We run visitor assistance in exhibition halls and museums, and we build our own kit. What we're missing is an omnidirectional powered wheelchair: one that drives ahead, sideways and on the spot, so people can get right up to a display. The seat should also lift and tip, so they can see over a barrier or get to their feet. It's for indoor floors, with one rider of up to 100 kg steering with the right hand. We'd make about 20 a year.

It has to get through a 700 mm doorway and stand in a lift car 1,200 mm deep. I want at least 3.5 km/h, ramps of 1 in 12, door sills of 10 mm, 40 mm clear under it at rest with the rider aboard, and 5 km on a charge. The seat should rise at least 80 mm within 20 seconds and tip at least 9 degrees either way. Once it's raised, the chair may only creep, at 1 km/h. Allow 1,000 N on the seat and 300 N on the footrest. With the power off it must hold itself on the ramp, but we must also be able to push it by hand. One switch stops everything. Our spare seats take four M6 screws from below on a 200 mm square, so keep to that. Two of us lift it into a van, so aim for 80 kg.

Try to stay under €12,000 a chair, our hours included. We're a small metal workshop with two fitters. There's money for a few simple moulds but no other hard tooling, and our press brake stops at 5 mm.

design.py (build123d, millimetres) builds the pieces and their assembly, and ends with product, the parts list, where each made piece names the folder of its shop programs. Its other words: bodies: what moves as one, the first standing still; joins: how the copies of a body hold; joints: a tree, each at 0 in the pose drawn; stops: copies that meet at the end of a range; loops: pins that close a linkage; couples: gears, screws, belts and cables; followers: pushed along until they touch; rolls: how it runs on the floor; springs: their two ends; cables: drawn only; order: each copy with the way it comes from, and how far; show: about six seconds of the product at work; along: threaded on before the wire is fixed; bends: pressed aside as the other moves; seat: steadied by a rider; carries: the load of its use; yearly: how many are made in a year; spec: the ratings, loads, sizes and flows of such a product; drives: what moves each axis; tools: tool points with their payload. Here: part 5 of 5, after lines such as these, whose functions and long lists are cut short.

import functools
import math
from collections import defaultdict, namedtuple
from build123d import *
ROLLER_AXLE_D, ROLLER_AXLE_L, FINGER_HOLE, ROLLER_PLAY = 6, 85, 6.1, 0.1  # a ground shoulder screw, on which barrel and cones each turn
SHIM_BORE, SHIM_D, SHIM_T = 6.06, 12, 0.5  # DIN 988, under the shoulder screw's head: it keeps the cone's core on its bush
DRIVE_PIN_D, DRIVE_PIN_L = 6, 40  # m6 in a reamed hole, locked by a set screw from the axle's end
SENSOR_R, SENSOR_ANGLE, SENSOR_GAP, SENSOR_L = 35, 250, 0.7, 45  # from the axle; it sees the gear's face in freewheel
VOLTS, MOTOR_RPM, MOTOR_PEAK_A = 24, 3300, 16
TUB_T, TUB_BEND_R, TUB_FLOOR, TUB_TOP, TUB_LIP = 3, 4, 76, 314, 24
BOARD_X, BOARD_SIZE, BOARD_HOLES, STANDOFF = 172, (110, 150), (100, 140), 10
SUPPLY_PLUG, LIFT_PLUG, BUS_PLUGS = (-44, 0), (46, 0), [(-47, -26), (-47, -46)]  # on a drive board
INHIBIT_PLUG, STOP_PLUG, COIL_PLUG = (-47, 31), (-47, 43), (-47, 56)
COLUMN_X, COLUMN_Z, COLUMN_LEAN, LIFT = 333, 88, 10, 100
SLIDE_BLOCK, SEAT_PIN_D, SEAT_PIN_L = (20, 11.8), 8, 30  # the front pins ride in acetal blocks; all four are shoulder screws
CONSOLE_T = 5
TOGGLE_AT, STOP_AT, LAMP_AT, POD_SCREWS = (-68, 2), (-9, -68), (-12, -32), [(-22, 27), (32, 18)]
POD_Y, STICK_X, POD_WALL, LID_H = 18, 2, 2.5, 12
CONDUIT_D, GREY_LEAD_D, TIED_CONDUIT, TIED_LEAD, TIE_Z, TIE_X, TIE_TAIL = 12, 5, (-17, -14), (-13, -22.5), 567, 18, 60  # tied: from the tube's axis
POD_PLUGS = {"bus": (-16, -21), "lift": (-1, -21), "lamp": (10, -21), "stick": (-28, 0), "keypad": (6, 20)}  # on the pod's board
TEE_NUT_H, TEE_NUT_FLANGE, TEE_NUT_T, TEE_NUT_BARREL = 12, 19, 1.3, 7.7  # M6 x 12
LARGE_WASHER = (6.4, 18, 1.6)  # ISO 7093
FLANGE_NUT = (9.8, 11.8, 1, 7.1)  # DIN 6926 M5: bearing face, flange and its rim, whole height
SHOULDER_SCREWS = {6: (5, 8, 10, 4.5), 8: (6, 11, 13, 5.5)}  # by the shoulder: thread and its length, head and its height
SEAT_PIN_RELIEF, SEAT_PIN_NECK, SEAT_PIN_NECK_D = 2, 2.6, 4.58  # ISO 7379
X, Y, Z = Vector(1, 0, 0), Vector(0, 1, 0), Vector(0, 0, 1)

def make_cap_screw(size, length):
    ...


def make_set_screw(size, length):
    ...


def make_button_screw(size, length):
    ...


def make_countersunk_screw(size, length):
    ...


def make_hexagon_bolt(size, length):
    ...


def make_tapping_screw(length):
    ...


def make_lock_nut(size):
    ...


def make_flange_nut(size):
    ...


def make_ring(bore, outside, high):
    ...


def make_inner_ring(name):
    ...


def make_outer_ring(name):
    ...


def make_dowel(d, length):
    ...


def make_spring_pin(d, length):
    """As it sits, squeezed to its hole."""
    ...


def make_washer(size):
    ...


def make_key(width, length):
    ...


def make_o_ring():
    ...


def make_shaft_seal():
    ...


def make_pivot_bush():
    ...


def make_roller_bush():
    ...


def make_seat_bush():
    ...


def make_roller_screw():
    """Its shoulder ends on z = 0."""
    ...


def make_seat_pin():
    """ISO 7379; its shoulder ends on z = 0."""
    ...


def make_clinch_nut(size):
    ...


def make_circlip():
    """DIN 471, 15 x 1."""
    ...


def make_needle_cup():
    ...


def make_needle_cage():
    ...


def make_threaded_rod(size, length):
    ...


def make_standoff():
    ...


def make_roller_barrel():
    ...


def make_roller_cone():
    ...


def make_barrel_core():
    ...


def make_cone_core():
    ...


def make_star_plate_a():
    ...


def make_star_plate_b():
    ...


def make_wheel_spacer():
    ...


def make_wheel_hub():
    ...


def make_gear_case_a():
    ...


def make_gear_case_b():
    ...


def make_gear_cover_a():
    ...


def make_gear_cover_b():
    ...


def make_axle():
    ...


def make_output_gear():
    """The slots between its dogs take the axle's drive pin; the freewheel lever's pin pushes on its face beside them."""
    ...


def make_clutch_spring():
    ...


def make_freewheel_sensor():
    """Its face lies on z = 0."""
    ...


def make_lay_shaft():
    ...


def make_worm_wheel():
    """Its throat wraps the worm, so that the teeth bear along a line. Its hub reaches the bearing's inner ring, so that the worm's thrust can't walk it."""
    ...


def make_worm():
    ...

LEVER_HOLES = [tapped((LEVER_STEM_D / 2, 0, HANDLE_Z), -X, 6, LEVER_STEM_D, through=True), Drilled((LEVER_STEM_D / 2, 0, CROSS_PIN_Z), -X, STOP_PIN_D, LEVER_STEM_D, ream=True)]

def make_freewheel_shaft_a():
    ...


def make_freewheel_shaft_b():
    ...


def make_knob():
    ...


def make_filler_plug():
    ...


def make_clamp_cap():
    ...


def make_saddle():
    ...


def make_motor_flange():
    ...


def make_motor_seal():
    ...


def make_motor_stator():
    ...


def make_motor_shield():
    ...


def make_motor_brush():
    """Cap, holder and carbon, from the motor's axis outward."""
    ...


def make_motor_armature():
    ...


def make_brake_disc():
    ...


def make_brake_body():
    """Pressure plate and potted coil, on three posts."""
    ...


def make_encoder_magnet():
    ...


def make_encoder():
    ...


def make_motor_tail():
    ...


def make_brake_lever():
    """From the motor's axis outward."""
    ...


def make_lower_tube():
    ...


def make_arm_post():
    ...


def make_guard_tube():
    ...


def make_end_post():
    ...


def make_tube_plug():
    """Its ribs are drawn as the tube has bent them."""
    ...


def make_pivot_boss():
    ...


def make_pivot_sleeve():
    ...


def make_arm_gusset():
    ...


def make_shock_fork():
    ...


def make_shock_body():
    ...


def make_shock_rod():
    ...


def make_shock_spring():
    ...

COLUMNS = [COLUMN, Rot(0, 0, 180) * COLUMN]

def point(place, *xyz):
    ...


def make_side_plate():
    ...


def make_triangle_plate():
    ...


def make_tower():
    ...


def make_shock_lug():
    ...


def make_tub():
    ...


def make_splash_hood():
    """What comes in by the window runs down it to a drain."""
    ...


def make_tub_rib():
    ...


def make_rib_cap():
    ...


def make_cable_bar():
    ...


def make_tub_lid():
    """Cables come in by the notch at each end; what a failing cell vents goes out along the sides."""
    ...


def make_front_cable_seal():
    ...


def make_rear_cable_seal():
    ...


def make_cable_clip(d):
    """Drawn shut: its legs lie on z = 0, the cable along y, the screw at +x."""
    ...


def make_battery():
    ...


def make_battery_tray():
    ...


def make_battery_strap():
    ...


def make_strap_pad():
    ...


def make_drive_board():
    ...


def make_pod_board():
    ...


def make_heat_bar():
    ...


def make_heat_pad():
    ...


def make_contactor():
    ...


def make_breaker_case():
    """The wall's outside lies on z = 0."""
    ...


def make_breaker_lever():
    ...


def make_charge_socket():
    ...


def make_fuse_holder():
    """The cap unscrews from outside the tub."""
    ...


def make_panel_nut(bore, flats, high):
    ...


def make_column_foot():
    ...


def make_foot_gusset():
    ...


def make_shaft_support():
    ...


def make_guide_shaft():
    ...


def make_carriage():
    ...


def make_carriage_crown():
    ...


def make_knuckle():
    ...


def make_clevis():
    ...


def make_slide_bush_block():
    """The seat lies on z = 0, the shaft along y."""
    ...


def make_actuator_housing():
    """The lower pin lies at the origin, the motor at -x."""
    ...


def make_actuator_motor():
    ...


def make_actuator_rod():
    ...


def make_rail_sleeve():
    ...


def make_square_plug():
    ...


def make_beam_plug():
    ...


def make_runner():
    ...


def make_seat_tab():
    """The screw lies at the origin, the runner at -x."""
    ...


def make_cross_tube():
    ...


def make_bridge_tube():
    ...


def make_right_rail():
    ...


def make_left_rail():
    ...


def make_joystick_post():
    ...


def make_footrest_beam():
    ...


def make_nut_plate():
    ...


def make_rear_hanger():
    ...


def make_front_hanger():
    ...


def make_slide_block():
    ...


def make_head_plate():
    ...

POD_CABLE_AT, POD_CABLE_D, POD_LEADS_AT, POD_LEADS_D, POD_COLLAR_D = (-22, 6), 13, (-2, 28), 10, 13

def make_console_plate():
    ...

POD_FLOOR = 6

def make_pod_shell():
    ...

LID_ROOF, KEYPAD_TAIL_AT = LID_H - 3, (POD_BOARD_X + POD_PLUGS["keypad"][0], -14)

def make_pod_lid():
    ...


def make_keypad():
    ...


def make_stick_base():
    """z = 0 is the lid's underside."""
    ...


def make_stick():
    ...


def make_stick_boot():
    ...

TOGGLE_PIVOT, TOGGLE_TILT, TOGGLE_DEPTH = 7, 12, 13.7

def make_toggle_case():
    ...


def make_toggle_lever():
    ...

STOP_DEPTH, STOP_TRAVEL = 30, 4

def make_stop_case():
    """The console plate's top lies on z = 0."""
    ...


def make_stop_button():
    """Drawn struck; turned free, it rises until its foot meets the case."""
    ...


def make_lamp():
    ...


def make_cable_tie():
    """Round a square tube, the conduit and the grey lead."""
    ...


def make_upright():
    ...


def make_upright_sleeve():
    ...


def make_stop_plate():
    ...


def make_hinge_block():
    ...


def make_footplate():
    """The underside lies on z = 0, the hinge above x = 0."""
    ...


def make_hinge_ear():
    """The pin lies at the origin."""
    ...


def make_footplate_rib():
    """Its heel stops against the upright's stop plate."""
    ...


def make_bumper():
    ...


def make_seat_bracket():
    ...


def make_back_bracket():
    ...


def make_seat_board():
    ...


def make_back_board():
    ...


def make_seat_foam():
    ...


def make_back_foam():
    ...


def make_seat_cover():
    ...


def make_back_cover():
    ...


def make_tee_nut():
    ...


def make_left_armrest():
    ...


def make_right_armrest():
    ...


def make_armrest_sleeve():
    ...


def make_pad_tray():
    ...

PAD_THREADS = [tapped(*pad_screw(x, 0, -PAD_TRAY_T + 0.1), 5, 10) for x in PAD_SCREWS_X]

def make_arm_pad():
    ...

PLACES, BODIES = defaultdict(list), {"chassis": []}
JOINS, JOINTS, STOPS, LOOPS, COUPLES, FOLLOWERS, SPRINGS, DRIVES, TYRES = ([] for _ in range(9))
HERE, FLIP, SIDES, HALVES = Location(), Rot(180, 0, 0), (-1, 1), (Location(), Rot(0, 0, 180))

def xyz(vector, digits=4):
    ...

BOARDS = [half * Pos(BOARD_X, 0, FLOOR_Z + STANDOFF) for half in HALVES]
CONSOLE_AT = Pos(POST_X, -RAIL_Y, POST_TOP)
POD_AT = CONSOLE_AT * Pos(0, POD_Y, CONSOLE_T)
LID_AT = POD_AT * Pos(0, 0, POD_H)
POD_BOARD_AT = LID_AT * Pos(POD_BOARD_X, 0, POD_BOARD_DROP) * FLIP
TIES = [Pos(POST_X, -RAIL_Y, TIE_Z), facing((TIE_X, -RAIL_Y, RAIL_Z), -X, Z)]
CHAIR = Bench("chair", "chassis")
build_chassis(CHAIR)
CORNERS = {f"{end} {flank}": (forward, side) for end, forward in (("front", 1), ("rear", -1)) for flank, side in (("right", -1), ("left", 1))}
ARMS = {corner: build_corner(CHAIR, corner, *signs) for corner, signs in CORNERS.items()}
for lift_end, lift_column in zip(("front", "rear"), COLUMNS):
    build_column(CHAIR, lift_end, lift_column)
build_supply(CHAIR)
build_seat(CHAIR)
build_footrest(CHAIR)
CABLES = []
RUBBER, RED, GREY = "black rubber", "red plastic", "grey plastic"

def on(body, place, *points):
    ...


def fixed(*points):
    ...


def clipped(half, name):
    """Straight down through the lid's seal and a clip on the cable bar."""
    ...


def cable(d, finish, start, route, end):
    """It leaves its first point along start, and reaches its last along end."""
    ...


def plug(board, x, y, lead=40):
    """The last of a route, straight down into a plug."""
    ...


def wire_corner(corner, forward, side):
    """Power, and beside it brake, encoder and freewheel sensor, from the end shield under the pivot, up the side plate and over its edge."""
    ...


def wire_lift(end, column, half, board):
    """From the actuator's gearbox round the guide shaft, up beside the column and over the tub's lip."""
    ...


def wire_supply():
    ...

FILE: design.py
def wire_console():
    """The conduit and the grey lead run down the post, hang in a loop under the rail, and cross to the tub with slack for the lift."""
    (conduit_post, conduit_rail), (lead_post, lead_rail) = ([point(tie, *at, 0) for tie in TIES] for at in (TIED_CONDUIT, TIED_LEAD))
    mouth, hole = point(CONSOLE_AT, *POD_CABLE_AT, CONSOLE_T + POD_FLOOR), Vector(POD_LEADS_AT)
    route = on("seat", HERE, mouth, mouth - 36 * Z, conduit_post, (239, -229, 486), (204, -229, 430), (153, -226, 391), (96, -223, 388), conduit_rail, (-40, -206, 404), (-74, -150, 400))
    cable(CONDUIT_D, RUBBER, -Z, route + fixed((-84, -40, 345), (-120, 36, 338), (-182, 22, 358)) + clipped(HALVES[1], "conduit") + fixed((-196, 16, 246), (-140, 26, 212)) + plug(BOARDS[1], *BUS_PLUGS[0], 70), -Z)
    route = on("seat", CONSOLE_AT, (*STOP_AT, CONSOLE_T - STOP_DEPTH), (-28, -28, -66))
    route += on("seat", HERE, lead_post, (229, -240, 498), (178, -239, 440), (122, -236, 420), (64, -234, 416), lead_rail, (-44, -222, 412), (-104, -160, 404))
    cable(GREY_LEAD_D, GREY, -Z, route + fixed((-108, -64, 345), (-140, 2, 328), (-200, -10, 346)) + clipped(HALVES[1], "stop") + fixed((-200, -22, 244), (-150, -24, 208)) + plug(BOARDS[1], *STOP_PLUG, 60), -Z)

    def into(name):
        return on("seat", POD_BOARD_AT, (*POD_PLUGS[name], 16), (*POD_PLUGS[name], 2))

    cable(4, GREY, Z, on("seat", HERE, mouth) + on("seat", POD_AT, (-6, -6, 24), (30, 12, 28)) + into("bus"), Z)
    for name, shift, route in (("lift", (-1.5, 1.5), [(*TOGGLE_AT, -TOGGLE_DEPTH), (-52, 18, -32), (-22, 28, -30)]), ("lamp", (1.5, -1.5), [(*LAMP_AT, CONSOLE_T - 16), (-22, -26, -26), (-35, 0, -24), (-22, 24, -22)])):
        at = hole + Vector(shift)
        cable(2.5, RUBBER, -Z, on("seat", CONSOLE_AT, *route, (at.X, at.Y, -4), (at.X, at.Y, 12)) + on("seat", POD_AT, (22, 14, 24), (50, 18, 32)) + into(name), Z)
    cable(2.5, GREY, -Z, on("seat", LID_AT, (STICK_X + 10, 0, -28), (26, 0, -38)) + into("stick"), Z)
    x, y = KEYPAD_TAIL_AT
    cable(0.3, GREY, -Z, on("seat", LID_AT, (x, y, LID_H), (x, y - 5, 6), (x, -28, 4.5), (x, -31, 1.5), (x, -28, -1), (x, -POD_PLUGS["keypad"][1], -1)), Y)


for corner_name, corner_signs in CORNERS.items():
    wire_corner(corner_name, *corner_signs)
for lift_parts in zip(("front", "rear"), COLUMNS, HALVES, BOARDS):
    wire_lift(*lift_parts)
wire_supply()
wire_console()


def copies(name, piece):
    return [place * piece for place in PLACES[name]]


if __name__ == "__main__":
    assembly = Compound(children=[
        *copies("Tub", make_tub()),  # Tub
        *copies("Splash hood", make_splash_hood()),  # Splash hood
        *copies("Side plate", make_side_plate()),  # Side plate
        *copies("Tower", make_tower()),  # Tower
        *copies("Shock lug", make_shock_lug()),  # Shock lug
        *copies("Triangle plate", make_triangle_plate()),  # Triangle plate
        *copies("Tub rib", make_tub_rib()),  # Tub rib
        *copies("Rib cap", make_rib_cap()),  # Rib cap
        *copies("Cable bar", make_cable_bar()),  # Cable bar
        *copies("Lower tube", make_lower_tube()),  # Lower tube
        *copies("Pivot boss", make_pivot_boss()),  # Pivot boss
        *copies("Arm post", make_arm_post()),  # Arm post
        *copies("End post", make_end_post()),  # End post
        *copies("Guard tube", make_guard_tube()),  # Guard tube
        *copies("Arm gusset", make_arm_gusset()),  # Arm gusset
        *copies("Shock fork", make_shock_fork()),  # Shock fork
        *copies("Tube plug", make_tube_plug()),  # Tube plug
        *copies("Pivot bush", make_pivot_bush()),  # Pivot bush
        *copies("Pivot sleeve", make_pivot_sleeve()),  # Pivot sleeve
        *copies("Gear case A", make_gear_case_a()),  # Gear case A
        *copies("Lay shaft", make_lay_shaft()),  # Lay shaft
        *copies("Worm wheel", make_worm_wheel()),  # Worm wheel
        *copies("Worm", make_worm()),  # Worm
        *copies("Needle cup", make_needle_cup()),  # Needle cup
        *copies("Needle cage", make_needle_cage()),  # Needle cage
        *copies("Circlip", make_circlip()),  # Circlip
        *copies("Axle", make_axle()),  # Axle
        *copies("Output gear", make_output_gear()),  # Output gear
        *copies("Clutch spring", make_clutch_spring()),  # Clutch spring
        *copies("Drive pin", make_dowel(DRIVE_PIN_D, DRIVE_PIN_L)),  # Drive pin
        *copies("Freewheel sensor", make_freewheel_sensor()),  # Freewheel sensor
        *copies("Sensor nut", make_panel_nut(8, 13, 4)),  # Sensor nut
        *copies("Freewheel shaft A", make_freewheel_shaft_a()),  # Freewheel shaft A
        *copies("Knob", make_knob()),  # Knob
        *copies("Gear cover A", make_gear_cover_a()),  # Gear cover A
        *copies("Shaft seal", make_shaft_seal()),  # Shaft seal
        *copies("Sealing ring", make_ring(10.2, 14, 1)),  # Sealing ring
        *copies("Filler plug", make_filler_plug()),  # Filler plug
        *copies("Motor stator", make_motor_stator()),  # Motor stator
        *copies("Motor armature", make_motor_armature()),  # Motor armature
        *copies("Brake disc", make_brake_disc()),  # Brake disc
        *copies("Encoder magnet", make_encoder_magnet()),  # Encoder magnet
        *copies("Motor flange", make_motor_flange()),  # Motor flange
        *copies("Motor seal", make_motor_seal()),  # Motor seal
        *copies("Motor end shield", make_motor_shield()),  # Motor end shield
        *copies("Brake body", make_brake_body()),  # Brake body
        *copies("Brake lever", make_brake_lever()),  # Brake lever
        *copies("Encoder", make_encoder()),  # Encoder
        *copies("Motor tail cap", make_motor_tail()),  # Motor tail cap
        *copies("Motor brush", make_motor_brush()),  # Motor brush
        *copies("Motor bearing inner ring", make_inner_ring("608")),  # Motor bearing inner ring
        *copies("Motor bearing outer ring", make_outer_ring("608")),  # Motor bearing outer ring
        *copies("Clamp cap", make_clamp_cap()),  # Clamp cap
        *copies("Saddle", make_saddle()),  # Saddle
        *copies("Shock body", make_shock_body()),  # Shock body
        *copies("Shock rod", make_shock_rod()),  # Shock rod
        *copies("Shock spring", make_shock_spring()),  # Shock spring
        *copies("Wheel hub", make_wheel_hub()),  # Wheel hub
        *copies("Star plate A", make_star_plate_a()),  # Star plate A
        *copies("Wheel spacer", make_wheel_spacer()),  # Wheel spacer
        *copies("Roller barrel", make_roller_barrel()),  # Roller barrel
        *copies("Barrel core", make_barrel_core()),  # Barrel core
        *copies("Roller cone", make_roller_cone()),  # Roller cone
        *copies("Cone core", make_cone_core()),  # Cone core
        *copies("Roller bush", make_roller_bush()),  # Roller bush
        *copies("Shim ring", make_ring(SHIM_BORE, SHIM_D, SHIM_T)),  # Shim ring
        *copies("Penny washer", make_ring(6.4, 25, 1.5)),  # Penny washer
        *copies("Gear case B", make_gear_case_b()),  # Gear case B
        *copies("Freewheel shaft B", make_freewheel_shaft_b()),  # Freewheel shaft B
        *copies("Gear cover B", make_gear_cover_b()),  # Gear cover B
        *copies("Star plate B", make_star_plate_b()),  # Star plate B
        *copies("Column foot", make_column_foot()),  # Column foot
        *copies("Foot gusset", make_foot_gusset()),  # Foot gusset
        *copies("Clevis", make_clevis()),  # Clevis
        *copies("Actuator housing", make_actuator_housing()),  # Actuator housing
        *copies("Actuator rod", make_actuator_rod()),  # Actuator rod
        *copies("Actuator motor", make_actuator_motor()),  # Actuator motor
        *copies("Guide shaft", make_guide_shaft()),  # Guide shaft
        *copies("Slide bush block", make_slide_bush_block()),  # Slide bush block
        *copies("Shaft support", make_shaft_support()),  # Shaft support
        *copies("Carriage", make_carriage()),  # Carriage
        *copies("Carriage crown", make_carriage_crown()),  # Carriage crown
        *copies("Knuckle", make_knuckle()),  # Knuckle
        *copies("Seat bush", make_seat_bush()),  # Seat bush
        *copies("Charge socket", make_charge_socket()),  # Charge socket
        *copies("Socket nut", make_panel_nut(16, 18, 2)),  # Socket nut
        *copies("Charge fuse", make_fuse_holder()),  # Charge fuse
        *copies("Fuse nut", make_panel_nut(12, 14, 2)),  # Fuse nut
        *copies("Control fuse", make_fuse_holder()),  # Control fuse
        *copies("Standoff", make_standoff()),  # Standoff
        *copies("Drive board", make_drive_board()),  # Drive board
        *copies("Contactor", make_contactor()),  # Contactor
        *copies("Breaker case", make_breaker_case()),  # Breaker case
        *copies("Breaker lever", make_breaker_lever()),  # Breaker lever
        *copies("Heat bar", make_heat_bar()),  # Heat bar
        *copies("Heat pad", make_heat_pad()),  # Heat pad
        *copies("Battery tray", make_battery_tray()),  # Battery tray
        *copies("Battery", make_battery()),  # Battery
        *copies("Battery strap", make_battery_strap()),  # Battery strap
        *copies("Strap pad", make_strap_pad()),  # Strap pad
        *copies("Tub lid", make_tub_lid()),  # Tub lid
        *copies("Front cable seal", make_front_cable_seal()),  # Front cable seal
        *copies("Rear cable seal", make_rear_cable_seal()),  # Rear cable seal
        *copies("Cross tube", make_cross_tube()),  # Cross tube
        *copies("Runner", make_runner()),  # Runner
        *copies("Bridge tube", make_bridge_tube()),  # Bridge tube
        *copies("Footrest beam", make_footrest_beam()),  # Footrest beam
        *copies("Head plate", make_head_plate()),  # Head plate
        *copies("Nut plate", make_nut_plate()),  # Nut plate
        *copies("Rear hanger", make_rear_hanger()),  # Rear hanger
        *copies("Front hanger", make_front_hanger()),  # Front hanger
        *copies("Slide block", make_slide_block()),  # Slide block
        *copies("Seat tab", make_seat_tab()),  # Seat tab
        *copies("Square plug", make_square_plug()),  # Square plug
        *copies("Beam plug", make_beam_plug()),  # Beam plug
        *copies("Seat board", make_seat_board()),  # Seat board
        *copies("Tee nut", make_tee_nut()),  # Tee nut
        *copies("Seat bracket", make_seat_bracket()),  # Seat bracket
        *copies("Seat foam", make_seat_foam()),  # Seat foam
        *copies("Seat cover", make_seat_cover()),  # Seat cover
        *copies("Back board", make_back_board()),  # Back board
        *copies("Back bracket", make_back_bracket()),  # Back bracket
        *copies("Back foam", make_back_foam()),  # Back foam
        *copies("Back cover", make_back_cover()),  # Back cover
        *copies("Right armrest", make_right_armrest()),  # Right armrest
        *copies("Pad tray", make_pad_tray()),  # Pad tray
        *copies("Arm pad", make_arm_pad()),  # Arm pad
        *copies("Armrest sleeve", make_armrest_sleeve()),  # Armrest sleeve
        *copies("Left armrest", make_left_armrest()),  # Left armrest
        *copies("Left rail", make_left_rail()),  # Left rail
        *copies("Rail sleeve", make_rail_sleeve()),  # Rail sleeve
        *copies("Right rail", make_right_rail()),  # Right rail
        *copies("Joystick post", make_joystick_post()),  # Joystick post
        *copies("Console plate", make_console_plate()),  # Console plate
        *copies("Stop button case", make_stop_case()),  # Stop button case
        *copies("Stop button", make_stop_button()),  # Stop button
        *copies("Toggle nut", make_panel_nut(6, 8, 2)),  # Toggle nut
        *copies("Lift switch case", make_toggle_case()),  # Lift switch case
        *copies("Lift switch lever", make_toggle_lever()),  # Lift switch lever
        *copies("Lamp", make_lamp()),  # Lamp
        *copies("Lamp nut", make_panel_nut(8, 10, 2)),  # Lamp nut
        *copies("Cable tie", make_cable_tie()),  # Cable tie
        *copies("Pod shell", make_pod_shell()),  # Pod shell
        *copies("Pod lid", make_pod_lid()),  # Pod lid
        *copies("Stick base", make_stick_base()),  # Stick base
        *copies("Stick", make_stick()),  # Stick
        *copies("Stick boot", make_stick_boot()),  # Stick boot
        *copies("Pod board", make_pod_board()),  # Pod board
        *copies("Keypad", make_keypad()),  # Keypad
        *copies("Upright", make_upright()),  # Upright
        *copies("Stop plate", make_stop_plate()),  # Stop plate
        *copies("Upright sleeve", make_upright_sleeve()),  # Upright sleeve
        *copies("Hinge block", make_hinge_block()),  # Hinge block
        *copies("Footplate", make_footplate()),  # Footplate
        *copies("Hinge ear", make_hinge_ear()),  # Hinge ear
        *copies("Footplate rib", make_footplate_rib()),  # Footplate rib
        *copies("Bumper", make_bumper()),  # Bumper
        *copies("Button screw M3x6", make_button_screw(3, 6)),  # Button screw M3x6
        *copies("Button screw M3x8", make_button_screw(3, 8)),  # Button screw M3x8
        *copies("Button screw M3x10", make_button_screw(3, 10)),  # Button screw M3x10
        *copies("Button screw M4x8", make_button_screw(4, 8)),  # Button screw M4x8
        *copies("Button screw M4x12", make_button_screw(4, 12)),  # Button screw M4x12
        *copies("Button screw M4x16", make_button_screw(4, 16)),  # Button screw M4x16
        *copies("Button screw M5x10", make_button_screw(5, 10)),  # Button screw M5x10
        *copies("Button screw M6x16", make_button_screw(6, 16)),  # Button screw M6x16
        *copies("Button screw M6x20", make_button_screw(6, 20)),  # Button screw M6x20
        *copies("Button screw M6x30", make_button_screw(6, 30)),  # Button screw M6x30
        *copies("Cable clip 5", make_cable_clip(5)),  # Cable clip 5
        *copies("Cable clip 8", make_cable_clip(8)),  # Cable clip 8
        *copies("Cable clip 12", make_cable_clip(12)),  # Cable clip 12
        *copies("Cap screw M4x25", make_cap_screw(4, 25)),  # Cap screw M4x25
        *copies("Cap screw M4x40", make_cap_screw(4, 40)),  # Cap screw M4x40
        *copies("Cap screw M4x70", make_cap_screw(4, 70)),  # Cap screw M4x70
        *copies("Cap screw M5x10", make_cap_screw(5, 10)),  # Cap screw M5x10
        *copies("Cap screw M5x12", make_cap_screw(5, 12)),  # Cap screw M5x12
        *copies("Cap screw M5x16", make_cap_screw(5, 16)),  # Cap screw M5x16
        *copies("Cap screw M5x25", make_cap_screw(5, 25)),  # Cap screw M5x25
        *copies("Cap screw M5x75", make_cap_screw(5, 75)),  # Cap screw M5x75
        *copies("Cap screw M6x16", make_cap_screw(6, 16)),  # Cap screw M6x16
        *copies("Cap screw M6x35", make_cap_screw(6, 35)),  # Cap screw M6x35
        *copies("Cap screw M6x40", make_cap_screw(6, 40)),  # Cap screw M6x40
        *copies("Cap screw M6x55", make_cap_screw(6, 55)),  # Cap screw M6x55
        *copies("Cap screw M6x60", make_cap_screw(6, 60)),  # Cap screw M6x60
        *copies("Cap screw M8x45", make_cap_screw(8, 45)),  # Cap screw M8x45
        *copies("Cap screw M8x50", make_cap_screw(8, 50)),  # Cap screw M8x50
        *copies("Cap screw M8x55", make_cap_screw(8, 55)),  # Cap screw M8x55

        *copies("Clinch nut M5", make_clinch_nut(5)),  # Clinch nut M5
        *copies("Clinch nut M6", make_clinch_nut(6)),  # Clinch nut M6
        *copies("Countersunk screw M4x16", make_countersunk_screw(4, 16)),  # Countersunk screw M4x16
        *copies("Dowel 4x12", make_dowel(4, 12)),  # Dowel 4x12
        *copies("Dowel 6x45", make_dowel(6, 45)),  # Dowel 6x45
        *copies("Hexagon bolt M6x30", make_hexagon_bolt(6, 30)),  # Hexagon bolt M6x30
        *copies("Hexagon bolt M10x100", make_hexagon_bolt(10, 100)),  # Hexagon bolt M10x100
        *copies("Inner ring 6002", make_inner_ring("6002")),  # Inner ring 6002
        *copies("Inner ring 6004", make_inner_ring("6004")),  # Inner ring 6004
        *copies("Inner ring 6900", make_inner_ring("6900")),  # Inner ring 6900
        *copies("Inner ring 6903", make_inner_ring("6903")),  # Inner ring 6903
        *copies("Key 4x10", make_key(4, 10)),  # Key 4x10
        *copies("Key 5x25", make_key(5, 25)),  # Key 5x25
        *copies("Flange lock nut M5", make_flange_nut(5)),  # Flange lock nut M5
        *copies("Large washer M6", make_ring(*LARGE_WASHER)),  # Large washer M6
        *copies("Lock nut M4", make_lock_nut(4)),  # Lock nut M4
        *copies("Lock nut M6", make_lock_nut(6)),  # Lock nut M6
        *copies("Lock nut M8", make_lock_nut(8)),  # Lock nut M8
        *copies("Lock nut M10", make_lock_nut(10)),  # Lock nut M10
        *copies("Nylon washer M6", make_washer(6)),  # Nylon washer M6
        *copies("O-ring 13x1.5", make_o_ring()),  # O-ring 13x1.5
        *copies("Outer ring 6002", make_outer_ring("6002")),  # Outer ring 6002
        *copies("Outer ring 6004", make_outer_ring("6004")),  # Outer ring 6004
        *copies("Outer ring 6900", make_outer_ring("6900")),  # Outer ring 6900
        *copies("Outer ring 6903", make_outer_ring("6903")),  # Outer ring 6903
        *copies("Set screw M5x10", make_set_screw(5, 10)),  # Set screw M5x10
        *copies("Shoulder screw 6x85", make_roller_screw()),  # Shoulder screw 6x85
        *copies("Shoulder screw 8x30", make_seat_pin()),  # Shoulder screw 8x30
        *copies("Spring pin 5x16", make_spring_pin(5, 16)),  # Spring pin 5x16
        *copies("Spring pin 5x22", make_spring_pin(5, 22)),  # Spring pin 5x22
        *copies("Tapping screw 2.9x9.5", make_tapping_screw(9.5)),  # Tapping screw 2.9x9.5
        *copies("Threaded rod M6x40", make_threaded_rod(6, 40)),  # Threaded rod M6x40
        *copies("Washer M6", make_washer(6)),  # Washer M6
        *copies("Washer M8", make_washer(8)),  # Washer M8
        *copies("Washer M10", make_washer(10)),  # Washer M10
    ])

ALUMINIUM, SHEET_ALUMINIUM, SECTION_ALUMINIUM, STEEL = "aluminium 6061-T6", "aluminium 5052-H32", "aluminium 6063-T6", "structural steel S355"
YELLOW, SILVER, BLACK = "#f2c200 paint", "#b9bcc0 paint", "black plastic"
MADE = [  # material, finish, pieces
    ("rubber NR", "#85858a rubber", ["Roller barrel", "Roller cone"]),
    ("stainless steel 420", "stainless steel", ["Star plate A", "Star plate B", "Freewheel shaft A", "Freewheel shaft B"]),
    ("acetal (POM)", BLACK, ["Wheel spacer", "Slide block"]),
    (ALUMINIUM, "aluminium", ["Barrel core", "Cone core", "Wheel hub", "Gear case A", "Gear case B", "Gear cover A", "Gear cover B", "Saddle", "Clevis", "Knuckle", "Hinge block"]),
    (ALUMINIUM, "aluminium", ["Right rail", "Left rail", "Joystick post", "Rail sleeve", "Upright sleeve", "Seat bracket", "Back bracket", "Armrest sleeve", "Heat bar"]),
    ("aluminium A356", "aluminium", ["Clamp cap"]),
    ("alloy steel 42CrMo4", "bright steel", ["Axle"]),
    ("case-hardening steel 16MnCr5", "bright steel", ["Lay shaft", "Output gear", "Worm"]),
    ("spring steel", "bright steel", ["Clutch spring"]),
    ("stainless steel 303", "stainless steel", ["Pivot sleeve"]),
    ("hardened shaft steel", "bright steel", ["Guide shaft"]),
    (STEEL, SILVER, ["Lower tube", "Arm post", "Guard tube", "End post", "Pivot boss", "Arm gusset", "Shock fork"]),
    (STEEL, SILVER, ["Runner", "Cross tube", "Bridge tube", "Footrest beam", "Head plate", "Nut plate", "Rear hanger", "Front hanger", "Seat tab"]),
    (STEEL, YELLOW, ["Upright", "Stop plate", "Hinge ear", "Footplate", "Footplate rib"]),
    (SHEET_ALUMINIUM, YELLOW, ["Tub", "Splash hood", "Side plate", "Triangle plate", "Shock lug"]),
    (SECTION_ALUMINIUM, YELLOW, ["Tower", "Tub rib", "Rib cap", "Cable bar"]),
    (SHEET_ALUMINIUM, "black paint", ["Tub lid"]),
    (SHEET_ALUMINIUM, "aluminium", ["Column foot", "Foot gusset", "Shaft support", "Carriage crown", "Battery tray", "Battery strap", "Console plate"]),
    (SECTION_ALUMINIUM, "aluminium", ["Carriage"]),
    ("foam", "black rubber", ["Strap pad"]),
    ("rubber EPDM", "black rubber", ["Front cable seal", "Rear cable seal"]),
    ("PA12", SILVER, ["Right armrest", "Left armrest", "Pad tray"]),
    ("PA12", BLACK, ["Pod shell", "Pod lid"]),
    ("PA12", "#c4161c plastic", ["Bumper"]),
    ("plywood", "plywood", ["Seat board", "Back board"]),
    ("foam", "#e6dfc4 plastic", ["Seat foam", "Back foam"]),
    ("leather", "#1d1d20 plastic", ["Seat cover", "Back cover"]),
    ("FR4", "green", ["Drive board", "Pod board"]),
]
STANDARDS = {"Cap screw": "ISO4762", "Button screw": "ISO7380", "Countersunk screw": "ISO10642", "Hexagon bolt": "ISO4017", "Set screw": "ISO4026", "Tapping screw": "TAPPING", "Threaded rod": "ROD", "Lock nut": "ISO10511",
             "Washer": "ISO7089", "Nylon washer": "NYLON", "Dowel": "ISO2338", "O-ring": "ORING", "Inner ring": "BEARING", "Outer ring": "BEARING", "Clinch nut": "CLINCH"}
MOTOR = "DC motor 24 V 150 W 3300 rpm with 24 V 1 N m spring-applied brake and magnetic encoder"
SHOCK = "coil-over bicycle shock, 135 between eyes, stroke 18, spring 130 N/mm"
ACTUATOR = "electric linear actuator 24 V, 2000 N, 4.5 mm/s, stroke 100, with end switches and 10 k position potentiometer"
JOYSTICK = "three-axis Hall joystick 5 V, spring-centred"
STOP_BUTTON = "emergency stop button for a 16 mm hole, red 40 mm head, latching, turned to release, two normally closed contacts, 3 A 30 V DC"
LIFT_SWITCH = "miniature toggle switch, two poles, sprung to the middle, 3 A 30 V DC, bush M6x0.75 x 9"
CHARGER = "charging socket M16, front-mounted, 3 female contacts, 24 V 7 A"
LAMP = "panel indicator lamp 8 mm, LED, 24 V DC, blue"
NEEDLES = "drawn cup needle bearing HK1010, 10 x 14 x 10"
MAIN_BREAKER = "magnetic circuit breaker with toggle, one pole, 50 A 80 V DC, bush M12x1 x 10, M6 studs"


def bought(name, material, finish, grams, *threads):
    return {"bought": name, "material": material, "finish": finish, "grams": grams, **({"threads": list(threads)} if threads else {})}


def thread(d, pitch, low, high, male=False):
    return {"male": male, "d": d, "pitch": pitch, "from": [0, 0, low], "to": [0, 0, high]}


def threads_of(holes):
    return [{"male": False, "d": h.tap, "pitch": h.pitch, "from": xyz(h.at), "to": xyz(Vector(h.at) + Vector(h.along) * h.tap_depth)} for h in holes]


PIECES = {name: {"folder": name.lower().replace(" ", "_"), "material": material, "finish": finish} for material, finish, names in MADE for name in names}
PIECES |= {name: {"bought": f"{STANDARDS[kind]} {size}"} for name in PLACES for kind, _, size in [name.rpartition(" ")] if kind in STANDARDS}
for name in PIECES:  # screws are bright, but for those of the hubs
    if "screw" in name and name != "Cap screw M5x75":
        PIECES[name]["finish"] = "zinc steel"
for name in ("Freewheel shaft A", "Freewheel shaft B"):
    PIECES[name]["threads"] = threads_of(LEVER_HOLES[:1])
PIECES |= {
    "Key 4x10": bought("parallel key DIN6885 A 4 x 4 x 10, steel C45", "steel C45", "bright steel", 1.15),
    "Key 5x25": bought("parallel key DIN6885 A 5 x 5 x 25, steel C45", "steel C45", "bright steel", 4.7),
    "Spring pin 5x16": bought("coiled spring pin ISO 8748 5 x 16", "spring steel", "bright steel", 1.8),
    "Spring pin 5x22": bought("coiled spring pin ISO 8748 5 x 22", "spring steel", "bright steel", 2.5),
    "Drive pin": bought("hardened dowel pin 6 m6 x 40, steel, ISO 8734", "hardened steel, 60 HRC", "bright steel", 8.88),
    "Worm wheel": bought("throated worm wheel, module 1.5, 24 teeth, for a two-start right-hand worm of 16, bore 12 H7 with keyway", "phosphor bronze", "bronze", 107),
    "Needle cup": bought(NEEDLES, "case-hardened sheet steel", "bright steel", 2.25),
    "Needle cage": bought(NEEDLES, "bearing steel 100Cr6 needles in a steel cage", "bright steel", 1.84),
    "Circlip": bought("shaft circlip DIN 471 15 x 1, groove 14.3 x 1.1", "spring steel", "blackened steel", 0.718),
    "Freewheel sensor": bought("inductive proximity switch M8x1 x 45, 2 mm, NPN normally closed, 10 to 30 V, IP67", "stainless steel", "stainless steel", 12, thread(8, 1, 0, SENSOR_L, True)),
    "Sensor nut": bought("panel nut M8x1, 13 across flats", "stainless steel", "stainless steel", 3, thread(8, 1, 0, 4)),
    "Roller bush": bought("flanged sintered bush 6 x 10 x 10, flange 14 x 2", "sintered bronze SINT-A50, oil-soaked", "bronze", 4.31),
    "Shim ring": bought("shim ring 6 x 12 x 0.5, steel, DIN 988", "steel strip, cold rolled", "bright steel", 0.333),
    "Shoulder screw 6x85": bought("ground shoulder screw 6 x 85, M5 x 8, 12.9, nickel plated", "alloy steel 12.9", "nickel", 22.3, thread(5, 0.8, 0, -SHOULDER_SCREWS[ROLLER_AXLE_D][1], True)),
    "Flange lock nut M5": bought("nylon-insert flange nut DIN 6926 M5, smooth, class 8, zinc plated", "steel, class 8", "zinc steel", 1.9, thread(5, 0.8, 0, FLANGE_NUT[3])),
    "Shoulder screw 8x30": bought("shoulder screw 8 x 30, M6, ISO 7379, 12.9", "alloy steel 12.9", "blackened steel", 19, thread(6, 1, -SEAT_PIN_NECK, -SHOULDER_SCREWS[SEAT_PIN_D][1], True)),
    "Large washer M6": bought("large or penny washer ISO7093 M6, 18 x 1.6, zinc steel", "mild steel", "zinc steel", 2.79),
    "Penny washer": bought("large or penny washer M6, 25 x 1.5, zinc steel", "mild steel", "blackened steel", 5.4),
    "Shaft seal": bought("rotary shaft seal 20 x 35 x 7, type A, nbr", "rubber NBR", "black rubber", 10),
    "Filler plug": bought("screw plug DIN910 M10x1, steel, hexagon head 10", "mild steel", "zinc steel", 12.2, thread(10, 1, -1.5, -8, True)),
    "Sealing ring": bought("flat sealing ring DIN 7603 10 x 14 x 1, aluminium, for M10", "aluminium", "aluminium", 0.2),
    "Knob": bought("tapered knob 14 x 18, tapped M6", "bakelite", BLACK, 3, thread(6, 1, 0, 11)),
    "Tube plug": bought("tube end plug with ribs, domed, for tube dia. 22 x 1-2", "polyethylene", "light grey plastic", 2),
    "Square plug": bought("tube end plug with ribs, for tube 22 x 22 x 1-2", "polyethylene", "light grey plastic", 2.2),
    "Beam plug": bought("tube end plug with ribs, for tube 50 x 20 x 1.5-3", "polyethylene", "light grey plastic", 4.2),
    "Pivot bush": bought("flanged sintered bush 14 x 20 x 14, flange 26 x 3", "sintered bronze", "bronze", 19.1),
    "Seat bush": bought("flanged plain bush 8 x 10 x 7.5, flange 15, plastic", "filled pa6 with solid lubricant", "dark grey plastic", 0.45),
    "Motor flange": bought(MOTOR, "aluminium", "aluminium", 130),
    "Motor seal": bought(MOTOR, "rubber NBR", "black rubber", 3),
    "Motor stator": bought(MOTOR, "steel and ferrite", "black paint", 880),
    "Motor armature": bought(MOTOR, "steel and copper", "copper", 900),
    "Motor bearing inner ring": bought(MOTOR, "bearing steel", "bright steel", 4),
    "Motor bearing outer ring": bought(MOTOR, "bearing steel", "bright steel", 8),
    "Motor end shield": bought(MOTOR, "aluminium", "aluminium", 120),
    "Motor brush": bought(MOTOR, "carbon in a phenolic holder", BLACK, 8),
    "Brake disc": bought(MOTOR, "friction lining", "dark grey plastic", 15),
    "Brake body": bought(MOTOR, "steel and copper", "zinc steel", 260),
    "Brake lever": bought(MOTOR, "steel", "zinc steel", 2),
    "Encoder magnet": bought(MOTOR, "neodymium", "nickel", 0.5),
    "Encoder": bought(MOTOR, "PBT", BLACK, 5),
    "Motor tail cap": bought(MOTOR, "ABS", BLACK, 25),
    "Shock body": bought(SHOCK, "aluminium", "aluminium", 110),
    "Shock rod": bought(SHOCK, "steel", "chrome", 85),
    "Shock spring": bought(SHOCK, "spring steel", "black paint", 205),
    "Slide bush block": bought("housed linear plain bearing 16, long, block 50 x 85 x 38.5, two PTFE-lined sleeves 16 x 18 x 20, with wipers", "aluminium", "aluminium", 335),
    "Actuator housing": bought(ACTUATOR, "aluminium and zinc", "aluminium", 450),
    "Actuator motor": bought(ACTUATOR, "steel", "black paint", 273),
    "Actuator rod": bought(ACTUATOR, "stainless steel", "chrome", 277),
    "Battery": bought("lithium iron phosphate battery 12.8 V 20 Ah, with 50 A protection, for two in series, 181 x 77 x 167", "ABS and lithium iron phosphate cells", BLACK, 2500),
    "Contactor": bought("DC contactor 80 A, coil 24 V 2 W with suppressor diode", "PBT and copper", BLACK, 180),
    "Breaker case": bought(MAIN_BREAKER, "thermoset and copper", BLACK, 105, thread(12, 1, -TUB_T, 10 - TUB_T, True)),
    "Breaker lever": bought(MAIN_BREAKER, "brass", "chrome", 5),
    "Heat pad": bought("self-adhesive insulating thermal pad, silicone on glass cloth, 0.5 thick, 1.6 W/mK", "silicone", "light grey plastic", 4),
    "Standoff": bought("hexagon standoff M3 x 10, female-female, 5.5 across flats, brass", "brass", "brass", 1.76, thread(3, 0.5, 0, STANDOFF / 2), thread(3, 0.5, STANDOFF, STANDOFF / 2)),
    "Charge socket": bought(CHARGER, "zinc alloy, nickel plated", "nickel", 12, thread(16, 1, 0, -12, True)),
    "Socket nut": bought("panel nut M16x1", "brass, nickel plated", "nickel", 1.4, thread(16, 1, 0, 2)),
    "Charge fuse": bought("panel fuse holder M12 with ceramic fuse 5 x 20, T 6.3 A", "PBT and brass", BLACK, 8, thread(12, 1, 0, -10, True)),
    "Control fuse": bought("panel fuse holder M12 with ceramic fuse 5 x 20, T 2 A", "PBT and brass", BLACK, 8, thread(12, 1, 0, -10, True)),
    "Fuse nut": bought("panel nut M12x1", "brass, nickel plated", "nickel", 1, thread(12, 1, 0, 2)),
    "Stop button case": bought(STOP_BUTTON, "PBT and brass", "#f2c200 plastic", 14, thread(16, 1, 0, -12, True)),
    "Stop button": bought(STOP_BUTTON, "PA6", "#c4161c plastic", 12),
    "Lift switch case": bought(LIFT_SWITCH, "brass and thermoset", "#7d3420 plastic", 4.4, thread(6, 0.75, 0.5, 9, True)),
    "Lift switch lever": bought(LIFT_SWITCH, "brass", "chrome", 0.9),
    "Toggle nut": bought("panel nut M6x0.75", "brass, nickel plated", "nickel", 0.4, thread(6, 0.75, 0, 2)),
    "Lamp": bought(LAMP, "polycarbonate", "#2440ff plastic", 3, thread(8, 0.75, 0, -16, True)),
    "Lamp nut": bought("panel nut M8x0.75", "brass, nickel plated", "nickel", 0.6, thread(8, 0.75, 0, 2)),
    "Stick base": bought(JOYSTICK, "PA6-GF30", BLACK, 60),
    "Stick": bought(JOYSTICK, "steel and ABS", BLACK, 25),
    "Stick boot": bought(JOYSTICK, "rubber", "black rubber", 10),
    "Cable tie": bought("cable tie 200 x 4.8", "PA6", BLACK, 1),
    **{f"Cable clip {d}": bought(f"nylon P-clip {d} mm, 10 wide, M4, black", "PA6", BLACK, grams) for d, grams in ((5, 0.6), (8, 0.75), (12, 0.95))},
    "Keypad": bought("self-adhesive membrane keypad, 5 keys and 5 LEDs, 5 V, bare tail of 12 ways at 1 mm", "PET", "dark grey plastic", 4),
    "Tee nut": bought("tee nut M6 x 12, four prongs, steel", "mild steel", "zinc steel", 4.4, thread(6, 1, TEE_NUT_T - TEE_NUT_H, TEE_NUT_T)),
    "Arm pad": bought("office chair arm pad 340 x 70, two M5 inserts", "foam", "#1d1d20 plastic", 180, *threads_of(PAD_THREADS)),
}

product = {
    "name": "Omnidirectional powered wheelchair",
    "yearly": 20,
    "pieces": PIECES,
    "bodies": BODIES,
    "joins": JOINS,
    "joints": JOINTS,
    "stops": STOPS,
    "loops": LOOPS,
    "couples": COUPLES,
    "followers": FOLLOWERS,
    "springs": SPRINGS,
    "bends": [["Stick boot-1", "Stick-1"]],
    "drives": DRIVES,
    "rolls": {"along": [1, 0, 0], "wheels": TYRES},  # it also rolls sideways and turns on the spot, by mixing the wheels' speeds
    # Supply, and what it feeds:
    # 25.6 V from two 12.8 V 20 Ah batteries, through the 50 A breaker, which is also the isolator, and the 80 A contactor (6 mm2), to each drive board's XT60 plug and 40 A fuse.
    # RUN, 24 V 1.3 A: from the contactor's live stud through the 2 A fuse to the rear board, up one core of the grey lead to the stop button and down the other.
    # It alone feeds the contactor's coil and the four brake coils, and keeps the bridges' gate drivers awake; the bus cable takes it to the front board.
    # Struck, the button latches and RUN is dead, whatever the motors give back: the bridges open, the contactor drops and the brakes close by their springs.
    # Wheel motors, 0.41 ohm, 8 A rated and 16 A peak: a MOSFET bridge each, on the board at their end of the tub; XT30 plug, 8 mm cable of 2 x 2.5 mm2.
    # Each bridge's DRV8701 chops the current at 16 A; its 3 W at peak go through the heat bar into the tub, and a sensor on the board reads the heat.
    # Above 34 V on the rail, a zener opens the bridges and drops the brakes, without the controller.
    # Brakes, 0.3 A: a low-side switch each; encoders, 5 V: two inputs each; freewheel sensors, on RUN: one input each; all by one 5 mm cable of seven cores.
    # No wheel is driven while any freewheel is out, or a sensor's lead is broken.
    # Lift actuators, 2 A: a DRV8871 bridge on each board, and an input for the potentiometer; 5 mm lead of five cores.
    # The two heights keep the seat level, and hold the chair to 1 km/h once a column is 20 mm up.
    # Backwards and sideways the controller allows 2 km/h at most.
    # 24 V 0.5 A and the RS-485 bus run from board to board, and up the conduit to the pod.
    # 5 V 1 A from a converter on each board. The pod's board reads joystick, keypad and lift switch, and feeds the lamp.
    # The lift runs only while its switch is held; the keypad chooses both columns, or one to pitch the seat.
    # The charging socket goes through the 6.3 A fuse to the contactor's live stud; its third pin stops the drives through the rear board.
    # The two drive boards are alike, so the front one's stop, coil and charger plugs are spare.
    "cables": CABLES,
    "order": CHAIR.steps,
    "tools": [{"on": "Seat board-1", "at": [70, 0, 770], "payload_kg": 100}],  # the rider's centre of gravity
    "carries": [{"on": ["Seat board-1"], "newtons": 1000}, {"on": ["Footplate-1"], "newtons": 300}],
    "seat": "Seat cover-1",
    "show": [
        {"move": {"stop switch": STOP_TRAVEL}, "seconds": 0.2},
        {"move": {"joystick.tilt": 12, "roll": 600}, "seconds": 1.5},
        {"move": {"front right arm": 7, "rear left arm": 7}, "seconds": 0.5},
        {"move": {"front right arm": 0, "rear left arm": 0, "joystick.tilt": 0}, "seconds": 0.5},
        {"move": {"lift switch": TOGGLE_TILT, "front lift": LIFT, "rear lift": LIFT}, "seconds": 1.5},
        {"move": {"lift switch": -TOGGLE_TILT, "front lift": LIFT, "rear lift": 0}, "seconds": 0.8},
        {"move": {"lift switch": 0, "front lift": 0, "rear lift": 0, "footplate": 90}, "seconds": 0.8},
        {"move": {"joystick.tilt": -12, "roll": 0, "footplate": 0}, "seconds": 1},
    ],
    "spec": {"grams": 80000, "volts": VOLTS},
}
